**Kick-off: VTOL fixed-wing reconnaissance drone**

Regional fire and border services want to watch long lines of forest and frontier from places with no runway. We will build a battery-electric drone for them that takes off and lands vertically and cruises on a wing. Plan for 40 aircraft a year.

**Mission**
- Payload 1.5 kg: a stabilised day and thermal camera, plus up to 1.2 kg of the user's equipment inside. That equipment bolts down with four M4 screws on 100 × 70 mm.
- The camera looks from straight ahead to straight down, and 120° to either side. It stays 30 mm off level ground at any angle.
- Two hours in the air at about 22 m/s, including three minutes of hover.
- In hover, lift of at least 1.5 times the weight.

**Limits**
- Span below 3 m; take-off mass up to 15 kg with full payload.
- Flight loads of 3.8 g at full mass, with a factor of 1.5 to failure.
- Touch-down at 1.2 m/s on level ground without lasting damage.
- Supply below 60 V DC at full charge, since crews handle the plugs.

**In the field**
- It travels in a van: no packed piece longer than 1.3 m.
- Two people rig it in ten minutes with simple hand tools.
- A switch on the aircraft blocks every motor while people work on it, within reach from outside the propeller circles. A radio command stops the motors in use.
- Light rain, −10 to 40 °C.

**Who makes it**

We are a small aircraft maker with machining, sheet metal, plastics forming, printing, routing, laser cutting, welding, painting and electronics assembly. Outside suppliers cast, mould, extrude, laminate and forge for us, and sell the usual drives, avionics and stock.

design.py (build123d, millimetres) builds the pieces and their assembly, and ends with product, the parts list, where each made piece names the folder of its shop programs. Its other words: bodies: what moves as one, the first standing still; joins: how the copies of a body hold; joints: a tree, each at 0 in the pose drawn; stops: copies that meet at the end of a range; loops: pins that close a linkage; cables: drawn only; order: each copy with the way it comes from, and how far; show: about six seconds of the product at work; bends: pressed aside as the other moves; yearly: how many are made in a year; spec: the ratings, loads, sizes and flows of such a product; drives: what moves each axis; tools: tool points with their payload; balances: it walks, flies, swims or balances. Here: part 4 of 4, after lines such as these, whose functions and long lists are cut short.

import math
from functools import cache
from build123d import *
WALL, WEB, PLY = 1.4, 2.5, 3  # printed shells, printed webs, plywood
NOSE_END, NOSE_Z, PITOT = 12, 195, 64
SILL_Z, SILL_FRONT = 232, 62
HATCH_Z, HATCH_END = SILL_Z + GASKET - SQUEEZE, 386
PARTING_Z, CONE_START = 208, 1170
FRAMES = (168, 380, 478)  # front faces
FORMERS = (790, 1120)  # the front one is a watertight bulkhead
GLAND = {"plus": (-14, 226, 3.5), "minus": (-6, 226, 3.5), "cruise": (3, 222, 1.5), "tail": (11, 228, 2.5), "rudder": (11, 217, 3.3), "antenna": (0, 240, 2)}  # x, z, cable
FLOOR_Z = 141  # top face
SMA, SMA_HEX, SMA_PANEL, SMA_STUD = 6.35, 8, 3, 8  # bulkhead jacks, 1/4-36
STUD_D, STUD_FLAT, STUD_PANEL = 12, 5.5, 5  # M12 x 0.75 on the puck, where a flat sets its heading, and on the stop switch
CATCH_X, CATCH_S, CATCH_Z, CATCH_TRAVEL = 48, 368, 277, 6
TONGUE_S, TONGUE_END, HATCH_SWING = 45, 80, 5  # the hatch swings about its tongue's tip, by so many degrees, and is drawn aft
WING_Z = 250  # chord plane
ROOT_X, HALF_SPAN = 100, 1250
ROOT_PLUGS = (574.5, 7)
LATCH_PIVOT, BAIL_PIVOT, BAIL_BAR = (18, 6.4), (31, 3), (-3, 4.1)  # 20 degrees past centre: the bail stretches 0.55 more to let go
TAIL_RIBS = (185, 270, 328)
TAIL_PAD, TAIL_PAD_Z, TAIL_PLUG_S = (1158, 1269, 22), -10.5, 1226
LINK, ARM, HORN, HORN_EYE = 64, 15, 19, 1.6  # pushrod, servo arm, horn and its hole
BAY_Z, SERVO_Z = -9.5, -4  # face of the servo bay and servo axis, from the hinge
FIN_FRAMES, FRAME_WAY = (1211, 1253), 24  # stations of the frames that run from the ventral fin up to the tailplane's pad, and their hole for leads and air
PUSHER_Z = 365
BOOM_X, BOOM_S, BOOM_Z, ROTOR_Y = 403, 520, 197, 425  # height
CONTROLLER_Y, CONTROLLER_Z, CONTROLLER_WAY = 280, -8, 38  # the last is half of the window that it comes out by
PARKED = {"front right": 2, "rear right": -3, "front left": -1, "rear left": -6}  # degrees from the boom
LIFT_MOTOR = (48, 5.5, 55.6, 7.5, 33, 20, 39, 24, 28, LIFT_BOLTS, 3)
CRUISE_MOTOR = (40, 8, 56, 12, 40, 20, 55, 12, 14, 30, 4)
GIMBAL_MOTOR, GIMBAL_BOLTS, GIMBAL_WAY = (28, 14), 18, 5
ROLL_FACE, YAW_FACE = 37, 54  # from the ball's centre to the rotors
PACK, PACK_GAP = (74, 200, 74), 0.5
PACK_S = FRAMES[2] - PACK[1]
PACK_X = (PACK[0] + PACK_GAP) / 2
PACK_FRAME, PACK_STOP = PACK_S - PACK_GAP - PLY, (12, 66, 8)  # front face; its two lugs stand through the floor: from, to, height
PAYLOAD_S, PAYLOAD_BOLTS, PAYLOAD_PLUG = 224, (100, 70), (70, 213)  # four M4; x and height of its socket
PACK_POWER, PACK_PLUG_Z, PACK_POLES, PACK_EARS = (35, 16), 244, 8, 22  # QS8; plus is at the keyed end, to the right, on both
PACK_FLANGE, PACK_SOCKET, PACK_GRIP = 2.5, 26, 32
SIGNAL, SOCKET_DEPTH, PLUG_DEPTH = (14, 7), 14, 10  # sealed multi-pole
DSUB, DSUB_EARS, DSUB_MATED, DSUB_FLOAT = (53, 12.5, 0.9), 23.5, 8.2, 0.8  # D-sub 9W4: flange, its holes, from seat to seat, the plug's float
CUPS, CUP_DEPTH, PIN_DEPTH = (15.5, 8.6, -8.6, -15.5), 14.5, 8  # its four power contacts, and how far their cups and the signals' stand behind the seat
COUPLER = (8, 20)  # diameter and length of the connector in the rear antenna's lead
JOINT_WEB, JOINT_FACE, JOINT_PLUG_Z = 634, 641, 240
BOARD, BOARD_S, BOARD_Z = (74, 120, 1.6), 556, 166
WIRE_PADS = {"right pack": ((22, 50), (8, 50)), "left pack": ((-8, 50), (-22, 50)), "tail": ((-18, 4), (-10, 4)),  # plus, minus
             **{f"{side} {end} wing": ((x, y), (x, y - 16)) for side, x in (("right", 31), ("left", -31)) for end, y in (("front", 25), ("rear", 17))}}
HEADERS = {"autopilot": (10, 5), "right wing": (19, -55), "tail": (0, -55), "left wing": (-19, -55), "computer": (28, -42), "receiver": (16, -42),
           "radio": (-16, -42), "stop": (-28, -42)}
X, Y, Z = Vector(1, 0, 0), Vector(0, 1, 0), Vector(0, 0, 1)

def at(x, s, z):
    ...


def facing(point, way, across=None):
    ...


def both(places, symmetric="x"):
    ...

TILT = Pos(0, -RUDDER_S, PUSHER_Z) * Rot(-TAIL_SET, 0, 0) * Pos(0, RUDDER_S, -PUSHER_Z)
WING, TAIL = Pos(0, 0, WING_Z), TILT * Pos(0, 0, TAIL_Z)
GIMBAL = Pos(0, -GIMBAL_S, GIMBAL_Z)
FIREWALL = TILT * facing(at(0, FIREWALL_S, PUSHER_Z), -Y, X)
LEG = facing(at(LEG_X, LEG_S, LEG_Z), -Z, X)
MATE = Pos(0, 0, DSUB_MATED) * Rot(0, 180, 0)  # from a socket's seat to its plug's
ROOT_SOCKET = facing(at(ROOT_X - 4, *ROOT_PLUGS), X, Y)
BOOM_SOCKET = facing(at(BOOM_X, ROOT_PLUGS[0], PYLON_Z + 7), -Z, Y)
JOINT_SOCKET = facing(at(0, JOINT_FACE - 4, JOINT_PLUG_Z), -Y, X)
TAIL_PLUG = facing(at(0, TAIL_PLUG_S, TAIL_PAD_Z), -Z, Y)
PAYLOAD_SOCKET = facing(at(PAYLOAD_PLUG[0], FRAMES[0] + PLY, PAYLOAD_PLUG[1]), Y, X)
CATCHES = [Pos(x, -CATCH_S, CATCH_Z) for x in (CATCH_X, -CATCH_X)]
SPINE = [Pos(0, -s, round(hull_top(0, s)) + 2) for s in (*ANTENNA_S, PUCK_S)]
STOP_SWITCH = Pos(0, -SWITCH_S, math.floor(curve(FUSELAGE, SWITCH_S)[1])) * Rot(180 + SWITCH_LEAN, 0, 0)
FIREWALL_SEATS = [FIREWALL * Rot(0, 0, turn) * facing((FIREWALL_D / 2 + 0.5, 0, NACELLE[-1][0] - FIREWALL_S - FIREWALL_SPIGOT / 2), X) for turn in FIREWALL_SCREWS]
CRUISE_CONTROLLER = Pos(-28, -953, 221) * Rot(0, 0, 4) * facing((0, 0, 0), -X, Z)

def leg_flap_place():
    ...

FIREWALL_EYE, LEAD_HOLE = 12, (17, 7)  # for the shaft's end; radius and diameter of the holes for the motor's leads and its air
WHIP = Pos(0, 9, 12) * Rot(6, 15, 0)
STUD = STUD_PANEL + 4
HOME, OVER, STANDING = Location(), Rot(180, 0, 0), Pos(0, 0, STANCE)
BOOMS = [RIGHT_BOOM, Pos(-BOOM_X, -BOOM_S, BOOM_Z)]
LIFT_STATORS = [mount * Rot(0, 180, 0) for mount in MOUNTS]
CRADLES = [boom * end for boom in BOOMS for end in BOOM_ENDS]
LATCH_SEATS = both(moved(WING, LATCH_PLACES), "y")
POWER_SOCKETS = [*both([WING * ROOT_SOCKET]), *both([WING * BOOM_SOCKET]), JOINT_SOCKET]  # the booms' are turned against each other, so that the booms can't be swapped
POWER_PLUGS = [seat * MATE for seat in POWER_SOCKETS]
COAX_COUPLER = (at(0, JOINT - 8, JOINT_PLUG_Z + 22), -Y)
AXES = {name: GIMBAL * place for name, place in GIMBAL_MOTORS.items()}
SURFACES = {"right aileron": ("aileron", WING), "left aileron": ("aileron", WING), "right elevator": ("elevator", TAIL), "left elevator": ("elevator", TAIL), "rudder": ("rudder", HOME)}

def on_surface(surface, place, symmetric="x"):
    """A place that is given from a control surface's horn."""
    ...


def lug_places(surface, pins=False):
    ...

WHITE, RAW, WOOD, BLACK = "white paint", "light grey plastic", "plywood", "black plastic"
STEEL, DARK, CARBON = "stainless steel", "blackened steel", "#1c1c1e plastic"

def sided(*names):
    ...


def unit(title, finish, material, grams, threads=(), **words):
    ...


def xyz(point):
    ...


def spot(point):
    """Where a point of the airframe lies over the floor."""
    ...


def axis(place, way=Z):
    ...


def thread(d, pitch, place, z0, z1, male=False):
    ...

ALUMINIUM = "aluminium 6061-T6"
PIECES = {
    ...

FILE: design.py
    "Pack plug": unit("QS8-size plug 60 V 110 A, 200 A for 10 s", BLACK, "PA6", 20),
    "Antenna coupler": unit("SMA plug and jack for the antenna lead", "brass", "brass", 5),
    "Antenna jack": unit("SMA bulkhead jack with O-ring", "brass", "brass", 4, [thread(SMA, 0.706, HOME, SMA_STUD, -SMA_PANEL, True)]),
    "Jack nut": unit("panel nut 1/4-36", "brass", "brass", 0.4, [thread(SMA, 0.706, HOME, 0, 1.8)]),
    "Power socket": unit("D-sub 9W4 socket 60 V, four contacts of 60 A and five of 5 A", "zinc steel", "steel", 16),
    "Power plug": unit("blind-mate D-sub 9W4 plug 60 V, four contacts of 60 A and five of 5 A, on bushes that float 0.8", "zinc steel", "steel", 16),
    "Signal socket": unit("keyed 8-pole signal socket 5 A", BLACK, "PA6", 2),
    "Signal plug": unit("keyed 8-pole signal plug 5 A", BLACK, "PA6", 2),
    "Battery pack": unit("lithium-ion battery pack 6S 22.2 V 25 Ah with 150 A fuse, protection and thermistor", "#3a4048 plastic", "ABS", 2250),
    "Battery strap": unit("hook-and-loop webbing strap 20 wide", "black fabric", "fabric", 9),
    "Flight controller": unit("flight controller 5 V 3 W with twin inertial sensors", "#d9661f plastic", "ABS", 60),
    "Data radio": unit("encrypted data and video radio 12 V 6 W with heat sink and fan", "#8a1f1f paint", ALUMINIUM, 45),
    "Satellite receiver": unit("two-antenna RTK satellite receiver 5 V 1 W", "#1f3f8a paint", ALUMINIUM, 30),
    "Vision computer": unit("vision computer and gimbal controller 12 V 8 W with heat sink and fan", "#303234 paint", ALUMINIUM, 85),
    "Airspeed sensor": unit("differential pressure sensor 5 V", BLACK, "ABS", 5),
    "Satellite antenna": unit("helical satellite antenna 25 x 44 with SMA plug", BLACK, "ABS", 18, [thread(SMA, 0.706, HOME, 2.2, SMA_STUD + 1.5)]),
    "Compass puck": unit("compass puck 5 V with antenna socket", "white plastic", "ABS", 14, [thread(STUD_D, 0.75, HOME, 0, -STUD, True), thread(6, 0.7, WHIP, 0, -7)]),
    "Radio whip": unit("whip antenna 70", BLACK, "TPE", 6, [thread(6, 0.7, HOME, 0, -6, True)]),
    "Pitot": unit("pitot-static tube 6", "aluminium", ALUMINIUM, 6),
    "Stop switch": unit("latching two-pole stop push switch 12 mm 24 V 2 A IP67 with plug", "red plastic", ALUMINIUM, 8, [thread(STUD_D, 0.75, HOME, 0, -STUD, True)]),
    **{name: unit("panel nut M12 x 0.75", STEEL, "stainless steel 304", 1, [thread(STUD_D, 0.75, HOME, 0, 2.5)]) for name in ("Switch nut", "Puck nut")},
}


def many(name, *numbers):
    return [f"{name}-{n}" for n in numbers]


def batch(name, k, count):
    """The k-th set of so many copies, counted from 0."""
    return many(name, *range(k * count + 1, (k + 1) * count + 1))


def one(*names):
    return [f"{name}-1" for name in names]


def joined(how, firsts, *seconds):
    return [[a, b, how] for a in ([firsts] if isinstance(firsts, str) else firsts) for b in seconds]


def pairwise(how, firsts, seconds):
    return [[a, b, how] for a, b in zip(firsts, seconds, strict=True)]


SIDES = {"right": 1, "left": -1}
ROTORS = [f"{corner} rotor" for corner in PARKED]
PROPELLERS = ["Anticlockwise propeller-1", "Clockwise propeller-1", "Clockwise propeller-2", "Anticlockwise propeller-2"]
FLAP_PIECES = [one("Inner aileron right", "Outer aileron right"), one("Inner aileron left", "Outer aileron left"), one("Elevator right"), one("Elevator left"), one("Rudder")]
FLAP_LUGS = [(1, 2, 3), (4, 5, 6), (7, 8), (9, 10), (11, 12)]
FLAP_SPARS = [*many("Aileron spar", 1, 2), *many("Elevator spar", 1, 2), "Fin-1"]
COVERS = [f"Servo cover {'left' if k % 2 else 'right'}-{k // 2 + 1}" for k in range(len(SURFACES))]
THROWS = {"aileron": 20, "elevator": 20, "rudder": 25}
GIMBAL_RANGES = {"yaw": [-150, 150], "roll": [-60, 60], "pitch": [-60, 120]}
SHELLS = one(*sided("Nose shell"))
TAIL_BOOM = one("Tail boom top", "Tail boom bottom")
TAIL_SKINS = one("Tailplane upper skin", "Tailplane lower skin")

# ---- What moves
BODIES = {
    "airframe": [],
    **{rotor: [f"Lift bell-{k + 1}", *batch("Lift bearing inner ring", k, 2), PROPELLERS[k], f"Clamp plate-{k + 1}", *batch("Propeller screw", k, 2)] for k, rotor in enumerate(ROTORS)},
    "pusher": [*one("Cruise bell", "Pusher propeller", "Spinner washer", "Spinner"), *batch("Cruise bearing inner ring", 0, 2)],
    "gimbal yaw": ["Gimbal rotor-1", *batch("Gimbal rotor screw", 0, 3), "Yaw bracket-1", "Gimbal stator-2", *batch("Gimbal stator screw", 0, 3)],
    "gimbal roll": ["Gimbal rotor-2", *batch("Gimbal rotor screw", 1, 3), "Roll bracket-1", "Gimbal stator-3", *batch("Gimbal stator screw", 1, 3)],
    "gimbal pitch": ["Gimbal rotor-3", *batch("Gimbal rotor screw", 2, 3), *one(*sided("Camera shell"), "Day camera", "Thermal camera", "Camera gyro"),
                     *batch("Camera screw", 0, 4), *batch("Gyro screw", 0, 2), *batch("Shell screw", 0, 2)],
}
JOINTS, LOOPS, DRIVES, STOPS, BENDS = [], [], [], [], []


def add_hinge(name, on, place, travel=None):
    JOINTS.append({"name": name, "type": "hinge", "on": on, "moves": name, "at": spot(place), "axis": axis(place), **({"range": travel} if travel else {})})


def add_drive(joint, fixed, moving, rated, peak, speed):
    DRIVES.append({"joint": joint, "by": [fixed, moving], "rated": rated, "peak": peak, "speed": speed, "brake": False})


for k, rotor in enumerate(ROTORS):
    add_hinge(rotor, "airframe", LIFT_STATORS[k] * Pos(0, 0, LIFT_MOTOR[4] / 2) * OVER)
    add_drive(rotor, f"Lift stator-{k + 1}", f"Lift bell-{k + 1}", 0.9, 1.9, 9000 * 6)
add_hinge("pusher", "airframe", FIREWALL * Pos(0, 0, CRUISE_MOTOR[4] / 2))
add_drive("pusher", "Cruise stator-1", "Cruise bell-1", 0.8, 1.5, 8000 * 6)
for k, (name, on) in enumerate(zip(AXES, ("airframe", "gimbal yaw", "gimbal roll"))):
    add_hinge(f"gimbal {name}", on, AXES[name] * Pos(0, 0, GIMBAL_MOTOR[1] / 2), GIMBAL_RANGES[name])
    add_drive(f"gimbal {name}", f"Gimbal stator-{k + 1}", f"Gimbal rotor-{k + 1}", 0.02, 0.04, 180)  # about 0.035 N m an ampere: 0.6 A for good, twice that for moments
for k, (surface, (name, _)) in enumerate(SURFACES.items()):
    pivot = lambda y, z: on_surface(surface, facing((0, y, z), X))
    BODIES[surface] = [*FLAP_PIECES[k], f"Horn-{k + 1}", *many("Hinge pin", *FLAP_LUGS[k])]
    BODIES[f"{surface} servo"] = [f"Servo arm-{k + 1}"]
    BODIES[f"{surface} pushrod"] = [f"Pushrod-{k + 1}", f"Pushrod nut-{k + 1}", *batch("Clevis", k, 2), *batch("Clevis pin", k, 2)]
    add_hinge(surface, "airframe", pivot(0, 0), [-THROWS[name], THROWS[name]])
    add_hinge(f"{surface} servo", "airframe", pivot(LINK, SERVO_Z))
    add_hinge(f"{surface} pushrod", f"{surface} servo", pivot(LINK, -HORN))
    LOOPS.append({"between": [f"{surface} pushrod", surface], "at": spot(pivot(0, -HORN)), "axis": axis(pivot(0, -HORN))})
    add_drive(surface, f"Servo-{k + 1}", f"Servo arm-{k + 1}", round(0.5 * HORN / ARM, 2), round(0.8 * HORN / ARM, 2), round(400 * ARM / HORN))
for k, seat in enumerate(LATCH_SEATS):
    latch, pivot = f"latch {k + 1}", lambda x, z: seat * facing((x, 0, z), -Y)
    BODIES[latch], BODIES[f"{latch} bail"] = [f"Latch lever-{k + 1}"], [f"Latch bail-{k + 1}"]
    add_hinge(latch, "airframe", pivot(*LATCH_PIVOT), [0, 70])  # the bail is then free; lifted off its keeper, it lets the lever fold right over
    JOINTS[-1]["holds_by"] = [f"Latch bail-{k + 1}", f"Latch keeper-{k + 1}"]
    STOPS.append({"joint": latch, "at": 0, "between": [f"Latch lever-{k + 1}", f"Latch base-{k + 1}"]})
    BENDS.append([f"Latch bail-{k + 1}", f"Latch keeper-{k + 1}"])
    add_hinge(f"{latch} bail", latch, pivot(*BAIL_PIVOT))
    LOOPS.append({"between": ["airframe", f"{latch} bail"], "type": "slot", "at": spot(pivot(*BAIL_BAR)), "axis": axis(pivot(*BAIL_BAR)), "along": axis(seat, X)})
for k, (side, place) in enumerate(zip(SIDES, CATCHES)):
    BODIES[f"{side} catch"] = [f"Catch bolt-{k + 1}"]
    JOINTS.append({"name": f"{side} catch", "type": "slide", "on": "airframe", "moves": f"{side} catch", "at": spot(place), "axis": xyz(Y), "range": [0, CATCH_TRAVEL]})

# ---- What holds: epoxy in the airframe, screws and latches at the field joints; every screw into metal takes threadlocker
JOINS = [
    *joined("glue", SHELLS[0], SHELLS[1]),
    *joined("glue", one("Nose cone", "Wing saddle", "Joint frame", "Nose frame", "Pack frame", "Battery frame", "Wing frame", "Floor", "Sill", "Gear block", "Gimbal well"), *SHELLS),
    *joined("glue", one("Switch seat", "Front keel strip", "Rear keel strip"), *SHELLS),
    *pairwise("glue", one("Pitot", "Joint frame", "Hatch gasket", "Hatch arch", "Tongue block", "Arch gasket", "Cable gland"),
              one("Nose cone", "Wing saddle", "Sill", "Hatch", "Hatch", "Hatch arch", "Front former")),
    *joined("glue", one("Avionics deck", "Flight controller"), "Damping pad-1"),  # the pad is taped on both faces and peels off
    *joined("glue", [*one("Nose frame", "Pack frame", "Battery frame", "Wing frame", "Gear block"), *batch("Payload nut", 0, 4)], "Floor-1"),
    *joined("glue", many("Catch body", 1, 2), "Hatch arch-1"),
    *pairwise("glue", one("Grommet", "Dust ring"), one("Damper plate", "Gimbal well")),
    *pairwise("glue", many("Foot", 1, 2), one(*sided("Leg"))),
    *joined("tie", many("Battery strap", 1, 2), "Floor-1", *many("Battery pack", 1, 2)),  # drawn tight and shut by hook and loop
    # The inserts are knurled and melted in with a hot tip, not pressed cold
    *joined("press", batch("Leg insert", 0, 8), "Gear block-1"),
    *joined("press", batch("Damper insert", 0, 4), "Gimbal well-1"),
    *joined("press", batch("Joint insert", 0, 4), "Tail collar-1"),
    *joined("press", batch("Tailplane insert", 0, 2), "Fin-1"),
    *pairwise("glue", [*many("Signal socket", 1, 2), "Signal plug-1"], one("Fin", "Nose frame", "Tailplane centre rib")),
    *pairwise("press", many("Pack plug", 1, 2), many("Pack socket", 1, 2)),  # held by their sprung contacts and pulled by hand
    *joined("glue", TAIL_BOOM[0], TAIL_BOOM[1], *one(*sided("Wing fillet"))),
    *joined("glue", one(*sided("Wing fillet"), "Joint gasket"), "Tail collar-1"),
    *joined("glue", one("Tail collar", "Front former", "Rear former", "Tail cradle", "Fin", *sided("Front seam strip", "Rear seam strip")), *TAIL_BOOM),
    *joined("glue", one(*sided("Rear seam strip")), "Tail cradle-1"),
    *joined("glue", one("Nacelle nose", "Ventral fin"), "Fin-1"),
    *joined("glue", TAIL_SKINS[0], TAIL_SKINS[1]),
    *joined("glue", "Tailplane spar-1", "Tailplane centre rib-1", *many("Tail rib 1", 1, 2), *many("Tail rib 2", 1, 2)),
    *joined("glue", "Tailplane centre rib-1", *TAIL_SKINS),
]
for k, side in enumerate(SIDES):
    n = k + 1
    skins, cores = one(f"Wing upper skin {side}", f"Wing lower skin {side}"), one(f"Inner core {side}", f"Outer core {side}")
    root, boom_rib, halves = f"Root rib {side}-1", f"Boom rib {side}-1", [f"Boom top-{n}", f"Boom bottom-{n}"]
    JOINS += [
        *joined("glue", skins[0], skins[1]),
        *joined("glue", f"Root gasket-{n}", root),
        *joined("glue", [root, boom_rib, *cores, f"Tip rib-{n}", f"Aileron spar-{n}", f"Aileron servo frame {side}-1"], *skins),
        *joined("glue", f"Main sleeve-{n}", root, boom_rib, *cores, f"Main sleeve stop-{n}"),
        *joined("glue", f"Rear sleeve-{n}", root, boom_rib, cores[0], f"Rear sleeve stop-{n}"),
        *joined("glue", f"Outer spar-{n}", f"Main sleeve stop-{n}", cores[1]),
        *joined("glue", f"Aileron spar-{n}", cores[1]),
        *joined("glue", [*(f"Tail rib {j + 1}-{n}" for j in range(len(TAIL_RIBS))), f"Elevator spar-{n}", f"Elevator servo frame {side}-1"], *TAIL_SKINS),
        *joined("glue", *FLAP_PIECES[k]),
        *joined("glue", halves[0], halves[1]),
        *joined("glue", [f"Boom saddle-{n}", *batch("Controller cradle", k, 2), *batch("Boom seam strip", k, 2)], *halves),
        *joined("glue", f"Boom tube-{n}", f"Boom saddle-{n}", *batch("Controller cradle", k, 2), *batch("Motor mount", k, 2)),
        *joined("press", batch("Boom insert", k, 2), f"Boom saddle-{n}"),
        *joined("glue", f"Tube pin-{3 * k + 1}", f"Boom saddle-{n}"),
        *pairwise("press", batch("Tube pin", k, 3)[1:], batch("Motor mount", k, 2)),
    ]
for k, flap in enumerate(FLAP_PIECES):
    JOINS += [
        *joined("glue", [f"Horn-{k + 1}", *many("Hinge pin", *FLAP_LUGS[k][:-1])], flap[0]),
        *joined("glue", f"Hinge pin-{FLAP_LUGS[k][-1]}", flap[-1]),
        *joined("glue", many("Hinge lug", *FLAP_LUGS[k]), FLAP_SPARS[k]),
        *pairwise("press", batch("Clevis pin", k, 2), batch("Clevis", k, 2)),
    ]


# ---- Order of assembly
def put(names, way=None, travel=40, **words):
    way = axis(way) if isinstance(way, Location) else way
    return {"put": [names] if isinstance(names, str) else names, **({"from": xyz(way), "travel": travel} if way else {}), **words}


def put_each(names, places, travel=40):
    return [put(name, place, travel) for name, place in zip(names, places, strict=True)]


def group(name, *steps):
    return {"group": name, "steps": list(steps)}


def motor_parts(kind, k):
    return [*(f"{kind} {part}-{k + 1}" for part in ("stator", "winding", "bell")), *batch(f"{kind} bearing outer ring", k, 2), *batch(f"{kind} bearing inner ring", k, 2)]


def gimbal_motor(n):
    return [f"Gimbal stator-{n}", f"Gimbal rotor-{n}"]


def dsub_steps(kind, k):
    seat = {"socket": POWER_SOCKETS, "plug": POWER_PLUGS}[kind][k]
    return [put(f"Power {kind}-{k + 1}", seat), put(batch(f"{kind.title()} screw", k, 2), seat)]


def jack_steps(k):
    return [put(f"Antenna jack-{k + 1}", -Z, 20), put(f"Jack nut-{k + 1}", Z)]


def surface_steps(k):
    """The control surface goes in from behind, its servo and pushrod from the horn's side."""
    surface, n, flap = list(SURFACES)[k], k + 1, FLAP_PIECES[k]
    way = lambda v: on_surface(surface, facing((0, 0, 0), v))
    pins = put_each(many("Hinge pin", *FLAP_LUGS[k]), lug_places(surface, True), 25)
    lug_steps = [put(f"Hinge lug-{j}", way(Y)) for j in FLAP_LUGS[k]]
    return [
        group(surface, put(flap[0]), put(f"Horn-{n}", way(-Z)), *lug_steps[:2], *pins[:2], *(put(outer, way(X)) for outer in flap[1:]), *lug_steps[2:], *pins[2:]),
        put(f"@{surface}", path=[axis(way(-Y), Z * 6), xyz(Y * -90)]),
        group(f"{surface} servo", put(COVERS[k]), put([f"Servo-{n}", f"Servo arm-{n}"], way(Z)), put(batch("Servo screw", k, 2), way(X))),
        put(f"@{surface} servo", way(-Z)),
        put(batch("Cover screw", k, 4), way(-Z)),
        group(f"{surface} pushrod", put(f"Pushrod-{n}"), put(f"Pushrod nut-{n}", way(-Y)), *put_each(batch("Clevis", k, 2), (way(-Y), way(Y)))),
        put(f"@{surface} pushrod", way(-Z)),
        put(batch("Clevis pin", k, 2), way(X), 12),
    ]


def wing_steps(k, side):
    n, out = k + 1, X * SIDES[side]
    return [
        group(f"{side} spars", put(f"Root rib {side}-1"), put([f"Main sleeve-{n}", f"Rear sleeve-{n}"], out, 80), put(f"Boom rib {side}-1", out, 160),
              put([f"Main sleeve stop-{n}", f"Rear sleeve stop-{n}"], out, 130), put(f"Outer spar-{n}", out, 130)),
        group(f"{side} wing", put(f"Wing lower skin {side}-1"), put(one(f"Inner core {side}", f"Outer core {side}"), Z, 90), put(f"@{side} spars", Z, 90),
              put(f"Aileron spar-{n}", Z, 70), put(f"Tip rib-{n}", Z, 70), put(f"Aileron servo frame {side}-1", Z, 70), put(f"Wing upper skin {side}-1", Z, 90),
              *dsub_steps("plug", k), *dsub_steps("socket", k + 2), put(f"Root gasket-{n}", -out), *surface_steps(k)),
        put(f"@{side} wing", out, 350),
        *(put([f"Latch {part}-{j}" for part in ("base", "lever", "bail")], path=[xyz(out * -2.5), xyz(Z * 80)]) for j in (2 * n - 1, 2 * n)),
        put(batch("Latch screw", k, 4), Z, 80),
    ]


def boom_steps(k, side):
    n, ends = k + 1, list(zip((2 * k, 2 * k + 1), (Y, -Y)))
    return [
        group(f"{side} boom", put(f"Boom saddle-{n}"), put(batch("Boom insert", k, 2), Z), *dsub_steps("plug", k + 2), put(f"Boom tube-{n}", Y, 560),
              *(put(f"Controller cradle-{j + 1}", way, 270) for j, way in ends), *(put(f"Motor mount-{j + 1}", way, 110) for j, way in ends),
              put(batch("Tube pin", k, 3), -Z), *put_each(batch("Boom seam strip", k, 2), (X, -X)),
              put(f"Boom top-{n}", Z, 70), put(f"Boom bottom-{n}", -Z, 70), put(batch("Speed controller", k, 2), -Z), put(batch("Controller screw", k, 4), -Z),
              *(put(motor_parts("Lift", j), -Z, 60) for j, _ in ends), put(batch("Lift motor screw", k, 8), Z, 60), put(PROPELLERS[2 * k:2 * n], -Z),
              put(batch("Clamp plate", k, 2), -Z), put(batch("Propeller screw", k, 4), -Z)),
        put(f"@{side} boom", -Z, 100),
        put([f"Front boom screw-{n}", f"Rear boom screw-{n}"], Z, 120),
    ]


def by_side(make):
    return [step for k, side in enumerate(SIDES) for step in make(k, side)]


ORDER = [
    put(SHELLS[0]),
    put(one("Front keel strip", "Rear keel strip"), -X),
    group("nose frame", put("Nose frame-1"), put(one("Vision computer", "Airspeed sensor"), Y), put(batch("Module screw", 1, 4), Y), put(batch("Module nut", 1, 4), -Y),
          put("Signal socket-2", Y)),
    group("gear block", put("Gear block-1"), put(batch("Leg insert", 0, 8), -Z)),
    group("frames", put("Floor-1"), put(batch("Payload nut", 0, 4), -Z), put("Pack frame-1", -Z), put("Battery frame-1", -Z, 120), put("@nose frame", Y), put("Wing frame-1", -Y),
          put("@gear block", -Z), put("Sill-1", Z)),
    put("@frames", -X, 150),
    group("gimbal well", put("Gimbal well-1"), put([*batch("Damper insert", 0, 4), "Dust ring-1"], Z)),
    put("@gimbal well", -X, 160),
    put("Switch seat-1", -X, 160),
    group("saddle", put("Wing saddle-1"), *jack_steps(0), put("Compass puck-1", Z), put("Puck nut-1", -Z, 12), put(batch("Latch keeper", 0, 4), Z, 60),
          put(batch("Keeper screw", 0, 8), Z, 60), put("Joint frame-1", -Z, 100)),
    put("@saddle", -X, 230),
    put("Nose cone-1", -X, 150),
    put(SHELLS[1], -X, 150),
    put("Pitot-1", Y),
    put("Hatch gasket-1", Z, 100),
    put("Stop switch-1", STOP_SWITCH),
    put("Switch nut-1", STOP_SWITCH * OVER, 180),
    group("deck", put("Avionics deck-1"), put(one("Data radio", "Satellite receiver", "Damping pad"), Z), put("Flight controller-1", Z), put(batch("Module screw", 0, 4), Z),
          put(batch("Module nut", 0, 4), -Z)),
    group("avionics", put("Avionics tray-1"), put("Power board-1", Z, 60), put(batch("Board screw", 0, 4), Z, 60), put("@deck", Z), put(batch("Deck screw", 0, 4), Z)),
    put("@avionics", -Y, 200),
    put(batch("Tray screw", 0, 2), -Y),
    # The five sockets come in on the tray's loom: each is drawn out through its way, and screwed on from outside
    *(step for k in (0, 1, 4) for step in dsub_steps("socket", k)),
    put(many("Pack socket", 1, 2), Y),
    put(batch("Pack socket screw", 0, 4), Y),
    *by_side(lambda k, side: [group(f"{side} leg", put(f"Leg {side}-1"), put(f"Foot-{k + 1}", both([LEG * leg_flap_place() * facing((0, 0, 0), X)])[k])), put(f"@{side} leg", -Z)]),
    put(batch("Leg screw", 0, 8), -Z, 150),
    put(batch("Gimbal damper", 0, 4), Z, 170),
    put("Damper plate-1", Z, 170),
    put(batch("Damper screw", 0, 4), Z, 170),
    group("yaw arm", put("Yaw bracket-1"), put(gimbal_motor(1), Z), put(batch("Gimbal rotor screw", 0, 3), -Z, 80)),
    group("roll arm", put("Roll bracket-1"), put(gimbal_motor(2), -Y), put(batch("Gimbal rotor screw", 1, 3), Y, 70)),
    group("gyro shell", put("Camera shell left-1"), put("Camera gyro-1", X), put(batch("Gyro screw", 0, 2), X)),
    group("camera", put("Camera shell right-1"), put(gimbal_motor(3), X), put(batch("Gimbal rotor screw", 2, 3), -X, 60),
          put(one("Day camera", "Thermal camera"), -X), put(batch("Camera screw", 0, 4), -X), put("@gyro shell", -X), put(batch("Shell screw", 0, 2), -X)),
    group("gimbal", put("@roll arm"), put("@camera", Y, 70), put(batch("Gimbal stator screw", 1, 3), X), put("@yaw arm", -Y, 100), put(batch("Gimbal stator screw", 0, 3), -Y)),
    put("Yaw post-1", -Z, 180),
    put("@gimbal", -Z, 140),
    put([*batch("Post screw", 0, 3), "Grommet-1"], Z, 200),
    group("collar", put("Tail collar-1"), put(many("Joint insert", 1, 2), X), put(many("Joint insert", 3, 4), -X), *dsub_steps("plug", 4), put("Joint gasket-1", Y)),
    group("tail cradle", put("Tail cradle-1"), *jack_steps(1), *put_each(one(*sided("Rear seam strip")), (X, -X))),
    group("bulkhead", put("Front former-1"), put("Cable gland-1", -Y)),
    group("cruise motor", put("Firewall-1"), put(motor_parts("Cruise", 0), FIREWALL), put(batch("Cruise motor screw", 0, 4), FIREWALL * OVER, 50)),
    group("tail", put("Tail boom bottom-1"), put("@collar", Z, 150), put(one(*sided("Front seam strip")), Z, 150), put("@bulkhead", Z, 150),
          put("@tail cradle", Z, 150), put("Rear former-1", Z, 150),
          put("Tail boom top-1", Z, 100), put("Speed controller-5", CRUISE_CONTROLLER), put(many("Controller screw", 9, 10), CRUISE_CONTROLLER),
          put("Wing fillet right-1", X, 60), put("Wing fillet left-1", -X, 60), put("Fin-1", -Y, 90), put([*batch("Tailplane insert", 0, 2), "Signal socket-1"], TAIL),
          put("Nacelle nose-1", FIREWALL * OVER), put("Ventral fin-1", -Z), *surface_steps(4), put("@cruise motor", FIREWALL, 60),
          *put_each(batch("Firewall screw", 0, 4), FIREWALL_SEATS, 70)),
    put("Antenna coupler-1", -Y),
    put("@tail", -Y, 60),
    put(many("Joint screw", 1, 2), X, 70),
    put(many("Joint screw", 3, 4), -X, 70),
    put(many("Satellite antenna", 1, 2), Z, 160),
    put("Radio whip-1", WHIP, 140),
    group("tailplane", put("Tailplane centre rib-1"), put("Signal plug-1", TAIL * OVER), put("Tailplane spar-1", X, 330),
          *by_side(lambda k, side: [put(f"Tail rib {j}-{k + 1}", X * SIDES[side], 110) for j in (1, 2)]), put("Tailplane lower skin-1", TAIL * OVER),
          put([*many("Tail rib 3", 1, 2), *one(*sided("Elevator servo frame"))], TAIL), put(many("Elevator spar", 1, 2), TAIL), put("Tailplane upper skin-1", TAIL),
          *surface_steps(2), *surface_steps(3)),
    put("@tailplane", TAIL, 60),
    put(batch("Tailplane screw", 0, 2), TAIL),
    *(put(copy, FIREWALL) for copy in one("Pusher propeller", "Spinner washer", "Spinner")),
    put(one("Main joiner", "Rear joiner"), X, 800),
    *by_side(wing_steps),
    *by_side(boom_steps),
    *(put(pack, path=[[0, 0, PACK_STOP[2] + 1], [0, 100, 0], [0, 0, 280]]) for pack in many("Battery pack", 1, 2)),
    put(many("Battery strap", 1, 2), in_place="threaded"),
    put(many("Pack plug", 1, 2), path=[[0, 30, 0], [0, 0, 200]]),
    group("hatch arch", put("Hatch arch-1"), *(put([f"Catch body-{n}", f"Catch bolt-{n}"], -Z) for n in (1, 2)), put("Arch gasket-1", -Y)),
    group("hatch", put("Hatch-1"), put("@hatch arch", -Z, 80), put("Tongue block-1", -Z)),
    put("@hatch", turn={"at": spot(at(0, TONGUE_S, SILL_Z - PLY)), "axis": [1, 0, 0], "angle": -HATCH_SWING}, path=[[0, -19, 0], [0, 0, 200]],
        aside={bolt: [0, CATCH_TRAVEL, 0] for bolt in many("Catch bolt", 1, 2)}),
]


# ---- Cables: rows of x, station and height
def cable(d, finish, points, bodies=None):
    """It runs through the points on arcs; a point is on the airframe unless its body is given."""
    runs = [b - a for a, b in zip(points, points[1:])]
    ways = [(a * b.length / a.length + b * a.length / b.length).normalized() for a, b in zip(runs, runs[1:])] or [runs[0].normalized()]
    first, last = (run * 2 * run.dot(way) / run.dot(run) - way for run, way in ((runs[0], ways[0]), (runs[-1], ways[-1])))
    ways = [first, *ways[:len(points) - 2], last]
    return {"d": d, "finish": finish, "through": [[body, spot(p), xyz(way)] for body, p, way in zip(bodies or ["airframe"] * len(points), points, ways)]}


def line(*rows, way=1, shift=(0, 0, 0)):
    return [at(way * (x + shift[0]), s + shift[1], z + shift[2]) for x, s, z in rows]


def local(place, *points):
    return [(place * Pos(p)).position for p in points]


def on_board(spot, high=0):
    return [at(spot[0], BOARD_S - spot[1], BOARD_Z + BOARD[2] + high)]


def gland(hole):
    x, z, _ = GLAND[hole]
    return line((x, FORMERS[0], z), (x, FORMERS[0] + 3 * PLY, z))


def servo_lead(surface):
    return [on_surface(surface, Pos(x, LINK - 8, z)).position for x, z in ((-56, 1.5), (-46, 1.5), (-38, -1))]


def three_cores(points, apart):
    """A servo's supply, return and pulse, side by side."""
    return [cable(1.1, f"{colour} rubber", [p + apart * 1.1 * k for p in points]) for k, colour in zip((-1, 0, 1), ("black", "red", "white"))]


def gimbal_lead(shift, end, *last):
    """Down the hollow shafts and round the brackets, through the rows up to end and then the last points."""
    rows = [("airframe", (0, 0, 116)), ("airframe", (0, 0, 100)), ("airframe", (0, 0, 70)), ("gimbal yaw", (0, 0, 55)), ("gimbal yaw", (0, -8, 46)), ("gimbal yaw", (0, -34, 38)), ("gimbal yaw", (0, -52, 22)),
            ("gimbal yaw", (0, -62, 11)), ("gimbal yaw", (0, -54, 0)), ("gimbal roll", (0, -38.5, 0)), ("gimbal roll", (5, -33, 0)), ("gimbal roll", (24, -28, 0)),
            ("gimbal roll", (42, -22, 0)), ("gimbal roll", (52, -10, 0)), ("gimbal roll", (44, 0, 0)), ("gimbal pitch", (26, 0, 0))][:end]
    points = [*line((41, 153, 197), (36, 136, 200), (12, 123, 196), shift=(0, 0, 2 * shift)),
              *local(GIMBAL, *(Vector(p) + (X if k < 9 else Z) * shift for k, (_, p) in enumerate(rows)), *last)]
    return cable(1.2, "black rubber", points, ["airframe"] * 3 + [body for body, _ in rows] + [rows[-1][0]] * len(last))


POLES, LEAD, COAX = ((1, "red rubber"), (-1, "black rubber")), "grey rubber", "#8a5a3c plastic"
ROOT_S, ROOT_Z = ROOT_PLUGS[0], WING_Z + ROOT_PLUGS[1]
ROOT_IN, ROOT_OUT = ROOT_SOCKET.position.X, (ROOT_SOCKET * MATE).position.X  # the seats
JOINT_IN, JOINT_OUT = -JOINT_SOCKET.position.Y, -(JOINT_SOCKET * MATE).position.Y
BOOM_SEAT_Z = WING_Z + BOOM_SOCKET.position.Z
PYLON_SEAT = BOOM_SEAT_Z - DSUB_MATED - BOOM_Z
CABLES = []
for k, (side, way) in enumerate(SIDES.items()):
    for (pole, colour), pad in zip(POLES, WIRE_PADS[f"{side} pack"]):
        x = PACK_X + PACK_POLES * pole * way
        down = [(52, 442, 243), (70, 478, 232), (73, 499, 206), (57, 506, 187), (37, 506, 184)] if pole == way else [(37, 442, 243), (54, 477, 235), (62, 494, 212), (49, 497, 189), (25, 499, 183)]
        CABLES += [
            cable(5.5, colour, line((x, PACK_S + 5, FLOOR_Z + PACK[2]), (x, PACK_S + 13, 235), (x, PACK_S + 38, PACK_PLUG_Z), (x, HATCH_END - PACK_FLANGE - PACK_GRIP, PACK_PLUG_Z), way=way)),
            cable(5.5, colour, line((x, HATCH_END + PACK_SOCKET, PACK_PLUG_Z), *down, way=way) + on_board(pad)),
        ]
    for j, cup in enumerate(CUPS):  # plus of the front and the rear motor, then their minus
        (pole, colour), end, s = POLES[j // 2], (1, -1)[j % 2], ROOT_S - cup
        pad = WIRE_PADS[f"{side} {'front' if end > 0 else 'rear'} wing"][j // 2]
        s0, y = BOARD_S - pad[1], BOOM_S - s
        round_tube = [(0, y, PYLON_SEAT - CUP_DEPTH), (3 * pole, y + 3 * end, 19.5), (8.6 * pole, y + 11 * end, 13.2), (12.3 * pole, y + 20 * end, 4), (10 * pole, y + 32 * end, -6.5)]
        CABLES += [
            cable(4.5, colour, on_board(pad) + line((39, s0, 181), (55, s0 + 3, 194), (59, (s0 + s) / 2 + 3, 224), (65, s, 250), (ROOT_IN - CUP_DEPTH, s, ROOT_Z), way=way)),
            cable(4.5, colour, line((ROOT_OUT + CUP_DEPTH, s, ROOT_Z), (BOOM_X - 2.5, s, ROOT_Z), way=way)),
            cable(3.5, colour, local(BOOMS[k], *round_tube, (5.5 * pole, y + 52 * end, -12.5), *((5 * pole, v, -13.5) for v in (y + 77 * end, y + 102 * end, end * (CONTROLLER_Y - 30))))),
        ]
    CABLES += [
        cable(3.5, LEAD, on_board(HEADERS[f"{side} wing"], 6) + line((31, 613, 184), (48, 613, 187), (55, 610, 207), (51, 597, 234), (54, 581, 251), (69, ROOT_S, ROOT_Z),
                                                                   (ROOT_IN - PIN_DEPTH, ROOT_S, ROOT_Z), way=way)),
        cable(2.5, LEAD, line((ROOT_OUT + PIN_DEPTH, ROOT_S - 2, ROOT_Z), *((x, ROOT_S - 2, ROOT_Z) for x in (BOOM_X - 40, BOOM_X - 14)), (BOOM_X - 1, ROOT_S - 2, BOOM_SEAT_Z + PIN_DEPTH), way=way)),
        *three_cores(line((ROOT_OUT + PIN_DEPTH, ROOT_S + 2, ROOT_Z), *((x, ROOT_S + 2, ROOT_Z) for x in (BOOM_X - 40, BOOM_X)), (450, ROOT_S + 3, WING_Z + 5), (520, ROOT_S + 5, WING_Z + 4), way=way)
                     + servo_lead(f"{side} aileron"), Y),
        *three_cores(local(TAIL, *line((0, TAIL_PLUG_S, TAIL_PAD_Z + PLUG_DEPTH), (10, TAIL_PLUG_S, 2.5), (38, TAIL_PLUG_S, 2.5), way=way)) + servo_lead(f"{side} elevator"), Y),
    ]
    for j, end in enumerate((1, -1)):
        y = BOOM_S - ROOT_S + 2 * end
        down = [(0, y, PYLON_SEAT - PIN_DEPTH), *((-x * end, y + v * end, z) for x, v, z in ((3, 2, 25), (8, 10, 18), (9, 17, 14), (14, 27, 2), (12.5, 42, -7), (9.5, 70, -11)))]
        CABLES.append(cable(1.5, LEAD, local(BOOMS[k], *down, *((-9.5 * end, end * v, z) for v, z in ((180, -11), (CONTROLLER_Y - 30, -13.5))))))
        CABLES += [cable(3, "black rubber", local(CRADLES[2 * k + j], (x, CONTROLLER_Y + 30, -13.5), (x, 350, -13), (x, ROTOR_Y - LIFT_MOTOR[0] / 2, -10))) for x in (-4, 0, 4)]
for (pole, colour), pad, x, hole in zip(POLES, WIRE_PADS["tail"], CUPS[:1:-1], ("plus", "minus")):
    CABLES += [
        cable(3.5, colour, on_board(pad) + on_board(pad, 33) + line((x - 1, 562, 219), (x, 590, 235), (x, JOINT_IN - CUP_DEPTH, JOINT_PLUG_Z))),
        cable(3.5, colour, line((x, JOINT_OUT + CUP_DEPTH, JOINT_PLUG_Z)) + gland(hole) + local(CRUISE_CONTROLLER, (4 * pole, 62, -17), (4 * pole, 32, -8), (4 * pole, 20, 0))),
    ]
for k, x in enumerate((-1, 0, 1)):
    lead = (LEAD_HOLE[0] * x, LEAD_HOLE[0] * (abs(x) - 1))
    CABLES.append(cable(3, "black rubber", local(CRUISE_CONTROLLER, (4 * x, -12, 0), (4 * x, -28, -9), (4 * x, -70, -21))
                        + line((0, FORMERS[1], 208), (0, 1165, 210), (0, 1198, 245), (0, 1199, 312), (0, 1199, 338), shift=(3.2 * x, 0, 0))
                        + local(TILT, *(at(3.2 * x, s, PUSHER_Z - 5) for s in (FIN_FRAMES[0], sum(FIN_FRAMES) / 2, FIN_FRAMES[1])))
                        + local(FIREWALL, (*lead, -45), (*lead, -10), (*lead, CRUISE_MOTOR[3] + 0.8))))
JACK_END = [(0, 0, -SMA_PANEL - 10), (0, -1, -SMA_PANEL - 15)]
COUPLER_ENDS = [[COAX_COUPLER[0] + COAX_COUPLER[1] * v for v in ends] for ends in ((0, -4), (COUPLER[1] + 4, COUPLER[1]))]
AFT = lambda x, depth, hole: line((x, JOINT_OUT + depth, JOINT_PLUG_Z)) + gland(hole)
FORWARD = lambda z, way: line((70, 500, z), (80, FRAMES[2], z), (88, FRAMES[1], z), way=way)
TO_COMPUTER = lambda z, dz: line((84, 250, z + 10), (73, FRAMES[0], 190 + dz), (62, 143, 189 + dz), (47, 143, 189 + dz), (43, 155, 189 + dz))
CABLES += [
    cable(3.5, LEAD, on_board(HEADERS["tail"], 6) + line((3, 598, 185), (16, 572, 180), (22, 553, 194), (21, 562, 220), (8, 600, 237), (0, JOINT_IN - PIN_DEPTH, JOINT_PLUG_Z))),
    *(cable(1.5, colour, line((8, 600, 237), (x, 612, 239), (x, JOINT_IN - CUP_DEPTH, JOINT_PLUG_Z))) for (_, colour), x in zip(POLES, CUPS)),  # the servos' supply leaves that lead
    *(cable(1.5, colour, line((x, JOINT_OUT + CUP_DEPTH, JOINT_PLUG_Z), (x - 2, 675, 239), (4, 705, 236))) for (_, colour), x in zip(POLES, CUPS)),
    cable(1.5, LEAD, AFT(-3, PIN_DEPTH, "cruise") + local(CRUISE_CONTROLLER, (0, 62, -24), (0, 24, -11), (0, 10, 0))),
    *three_cores(line((3, JOINT_OUT + PIN_DEPTH, JOINT_PLUG_Z), (4, 705, 234)) + gland("rudder")
                 + line((8, FORMERS[1], 202), (0, 1185, 203), (0, FIN_FRAMES[0], PARTING_Z + 5), (-3, 1228, 224), (-4, 1238, 245), (-1, 1242, 256)), X),
    cable(2.5, LEAD, line((0, JOINT_OUT + PIN_DEPTH, JOINT_PLUG_Z), (4, 705, 237)) + gland("tail") + line((8, FORMERS[1], 214), (0, 1160, 218), (0, 1189, 248), (0, 1193, 320), (0, 1195, 346))
          + local(TILT, at(0, FIN_FRAMES[0], PUSHER_Z + 3)) + local(TAIL * TAIL_PLUG, (0, 0, SOCKET_DEPTH))),
    cable(3.5, LEAD, on_board(HEADERS["autopilot"], 4) + line((10, 551, 212), (14, 539, 227), (18.5, 526, 209))),
    cable(2, LEAD, on_board(HEADERS["radio"], 6) + line((-21, 584, 184), (-25, 561, 186), (-26, 552, 198), (-25, 559, 214), (-24, 571, 206))),
    cable(2, LEAD, on_board(HEADERS["receiver"], 4) + line((23, 584, 184), (27, 561, 186), (28, 552, 198), (27, 559, 212), (25, 571, 204))),
    cable(2, LEAD, line((-14, 571, 206), (-12, 560, 216), (-15, 546, 219), (-18.5, 536.5, 207))),
    cable(2, LEAD, line((14, 571, 204), (16, 560, 214), (17, 546, 217), (18.5, 536.5, 207))),
    cable(2.5, LEAD, on_board(HEADERS["computer"], 6) + line((38, 592, 180), (56, 570, 172)) + FORWARD(166, 1) + TO_COMPUTER(166, -4)),
    cable(2.5, LEAD, line((-19, 571, 206), (-22, 564, 221), (-13, 552, 230), (25, 547, 234), (54, 522, 207), (60, 517, 182)) + FORWARD(171, 1) + TO_COMPUTER(171, 0)),
    cable(2, LEAD, line((18.5, 514.5, 207), (27, 514, 219), (46, 515, 208), (53, 514, 178), (62, 507, 175)) + FORWARD(176, 1) + TO_COMPUTER(176, 4)),  # attitude, for the gimbal
    cable(2, LEAD, line((44, 153, 205), (52, 142, 211), (66, 143, 213)) + local(PAYLOAD_SOCKET, (0, 0, SOCKET_DEPTH))),
    cable(2, LEAD, line((-18.5, 514.5, 207), (-27, 514, 219), (-46, 515, 208), (-53, 514, 178), (-62, 507, 175)) + FORWARD(173, -1)
          + line((-82, 300, 168), (-72, 250, 162), (-40, FRAMES[0] + 2, 158), (-42, 152, 170), (-54, 150, 187), (-54, 161, 193))),
    cable(2.5, LEAD, local(STOP_SWITCH, (0, 0, -20)) + line((-10, 70, 181), (-42, 105, 172), (-44, 140, 157), (-42, FRAMES[0] + 2, 151), (-72, 250, 155), (-82, 300, 162))
          + FORWARD(167, -1)[::-1] + line((-56, 570, 172), (-40, 592, 181)) + on_board(HEADERS["stop"], 4)),
    cable(2, COAX, local(SPINE[0], *JACK_END) + line((4, 450, 262), (8, 520, 236), (6, 585, 220), (10, 600, 206))),

    cable(2, COAX, local(SPINE[1], JACK_END[0], (0, 2, -SMA_PANEL - 16)) + line((0, 885, 234)) + gland("antenna")[::-1] + COUPLER_ENDS[1]),
    cable(2, COAX, COUPLER_ENDS[0] + line((0, JOINT_WEB, JOINT_PLUG_Z + 22), (24, 616, 242), (26, 608, 206))),
    cable(2, COAX, local(SPINE[2], (-1.2, 0, -STUD), (-1.2, 0, -14)) + line((-14, 604, 270), (-28, 592, 248), (-28, 596, 208))),
    cable(2, LEAD, local(SPINE[2], (1.2, 0, -STUD), (1.2, 0, -14)) + line((2, 596, 268), (0, 560, 242), (-10, 534, 232), (-18.5, 525.5, 207))),
    *(cable(3, "clear", line((0, 22, NOSE_Z), (-4, 50, NOSE_Z + 1), (-44, 122, 200), (-54, 159, 201), shift=(1.6 * pole, 0, 0))) for pole, _ in POLES),
    cable(1.2, "black rubber", line((44, 153, 203), (38, 134, 204), (15, 126, 193)) + local(GIMBAL, (2, -2, 113), (2, -2, YAW_FACE + GIMBAL_MOTOR[1] + 4), (3.5, -3, YAW_FACE + GIMBAL_MOTOR[1]))),
    gimbal_lead(0, 6, (6, -42, 24), (7, -47, 12.2)),
    gimbal_lead(-1.3, 12, (34, -22, -5), (39, -12.5, -6.5)),
    gimbal_lead(1.3, 16, (18, 0, 2), (10.5, 0, 6)),
    cable(1.2, "black rubber", local(GIMBAL, (10.5, 5, 6), (16.5, 5, 0), (10.5, 5, -6)), ["gimbal pitch"] * 3),
    cable(1.2, "black rubber", local(GIMBAL, (10.5, -4, 6), (14, -5, 15), (4, -5, 22), (-9, -5, 21), (-13, -4, 12), (-14.5, -3.5, 4)), ["gimbal pitch"] * 6),  # on to the gyro
]


def lift(turns):
    return {rotor: 360 * turns * way for rotor, way in zip(ROTORS, (1, -1, -1, 1))}


def controls(share):
    return {surface: share * THROWS[name] * (-1 if surface == "left elevator" else 1) for surface, (name, _) in SURFACES.items()}


def look(yaw, roll, pitch):
    return {"gimbal yaw": yaw, "gimbal roll": roll, "gimbal pitch": pitch}


product = {
    "name": "VTOL fixed-wing reconnaissance drone",
    "yearly": 40,
    "pieces": PIECES,
    "bodies": BODIES,
    "joins": JOINS,
    "joints": JOINTS,
    "stops": STOPS,
    "loops": LOOPS,
    "bends": BENDS,
    "drives": DRIVES,
    "tools": [{"on": "Floor-1", "at": spot(at(0, PAYLOAD_S, FLOOR_Z)), "payload_kg": 1.2}],  # with the gimbal, 1.5 kg
    "balances": True,
    # Supply: two fused 6S packs in series, 44.4 V (50.4 V full), 60 A in hover; the flight controller limits the sum to 150 A, for seconds. Their plugs are the isolators.
    #   Bus, 44.4 V: packs, 10 AWG to the power board and its shunt; for each lift motor (52 A peak) a 12 AWG pair and 60 A contacts of its own in the root and boom plugs,
    #     then its 80 A controller's 14 AWG tails and three phases; 14 AWG through the tail joint to the fifth controller and the cruise motor (35 A peak).
    #   Each of the three converters has a 3 A fuse of its own, and runs on down to 14 V or less, far below the packs' worst sag.
    #   7.4 V 5 A, from the board: five servos (1 A each at stall), by the plugs at the roots, the tail joint and the tailplane.
    #   12 V 3.5 A, from the board: data radio (6 W), vision computer (8 W), and through the computer the payload's socket, both cameras, the camera's gyro
    #     and the three gimbal motors with their encoders.
    #   5 V 3 A, from the board: flight controller (3 W) with compass and airspeed sensor, satellite receiver (1 W).
    # Signals: the flight controller's five motor and five servo pulses and the shunt's monitor run through the board. The motors have no encoder or brake of their own.
    #   The computer steadies the gimbal by the camera's gyro, and has the aircraft's attitude by a lead from the flight controller.
    # Stop: the chin switch opens the enable of the board's buffer, so that all five controllers lose their pulses and brake. Its two poles lie side by side
    #   on their own wires, behind a filter: one broken or shaken contact stops nothing. With the rotors turning, the radio's stop has the flight controller end the pulses.
    # The loom is wired to the tray on the bench and stays on it; all its far ends are keyed plugs, reached at the field joints or under the hatch.
    # The bullets at the controllers, the servos' plugs and the slack that lets each unit out of its window are left out
    "cables": CABLES,
    "order": ORDER,
    "show": [
        {"move": {**lift(2), **controls(1), **look(80, 15, 30)}, "seconds": 1.5, "steady": True},
        {"move": {**lift(5), **controls(-1), **look(-80, -15, 45), "pusher": 360}, "seconds": 1.5, "steady": True},
        {"move": {**lift(7), **controls(0.5), **look(0, 0, 90), "pusher": 1440}, "seconds": 1.5, "steady": True},
        {"move": {**controls(0), **look(0, 0, 0), "pusher": 2880}, "seconds": 1.5, "steady": True},
    ],
    "spec": {"size": [2 * HALF_SPAN, None, None], "grams": 12000},
}
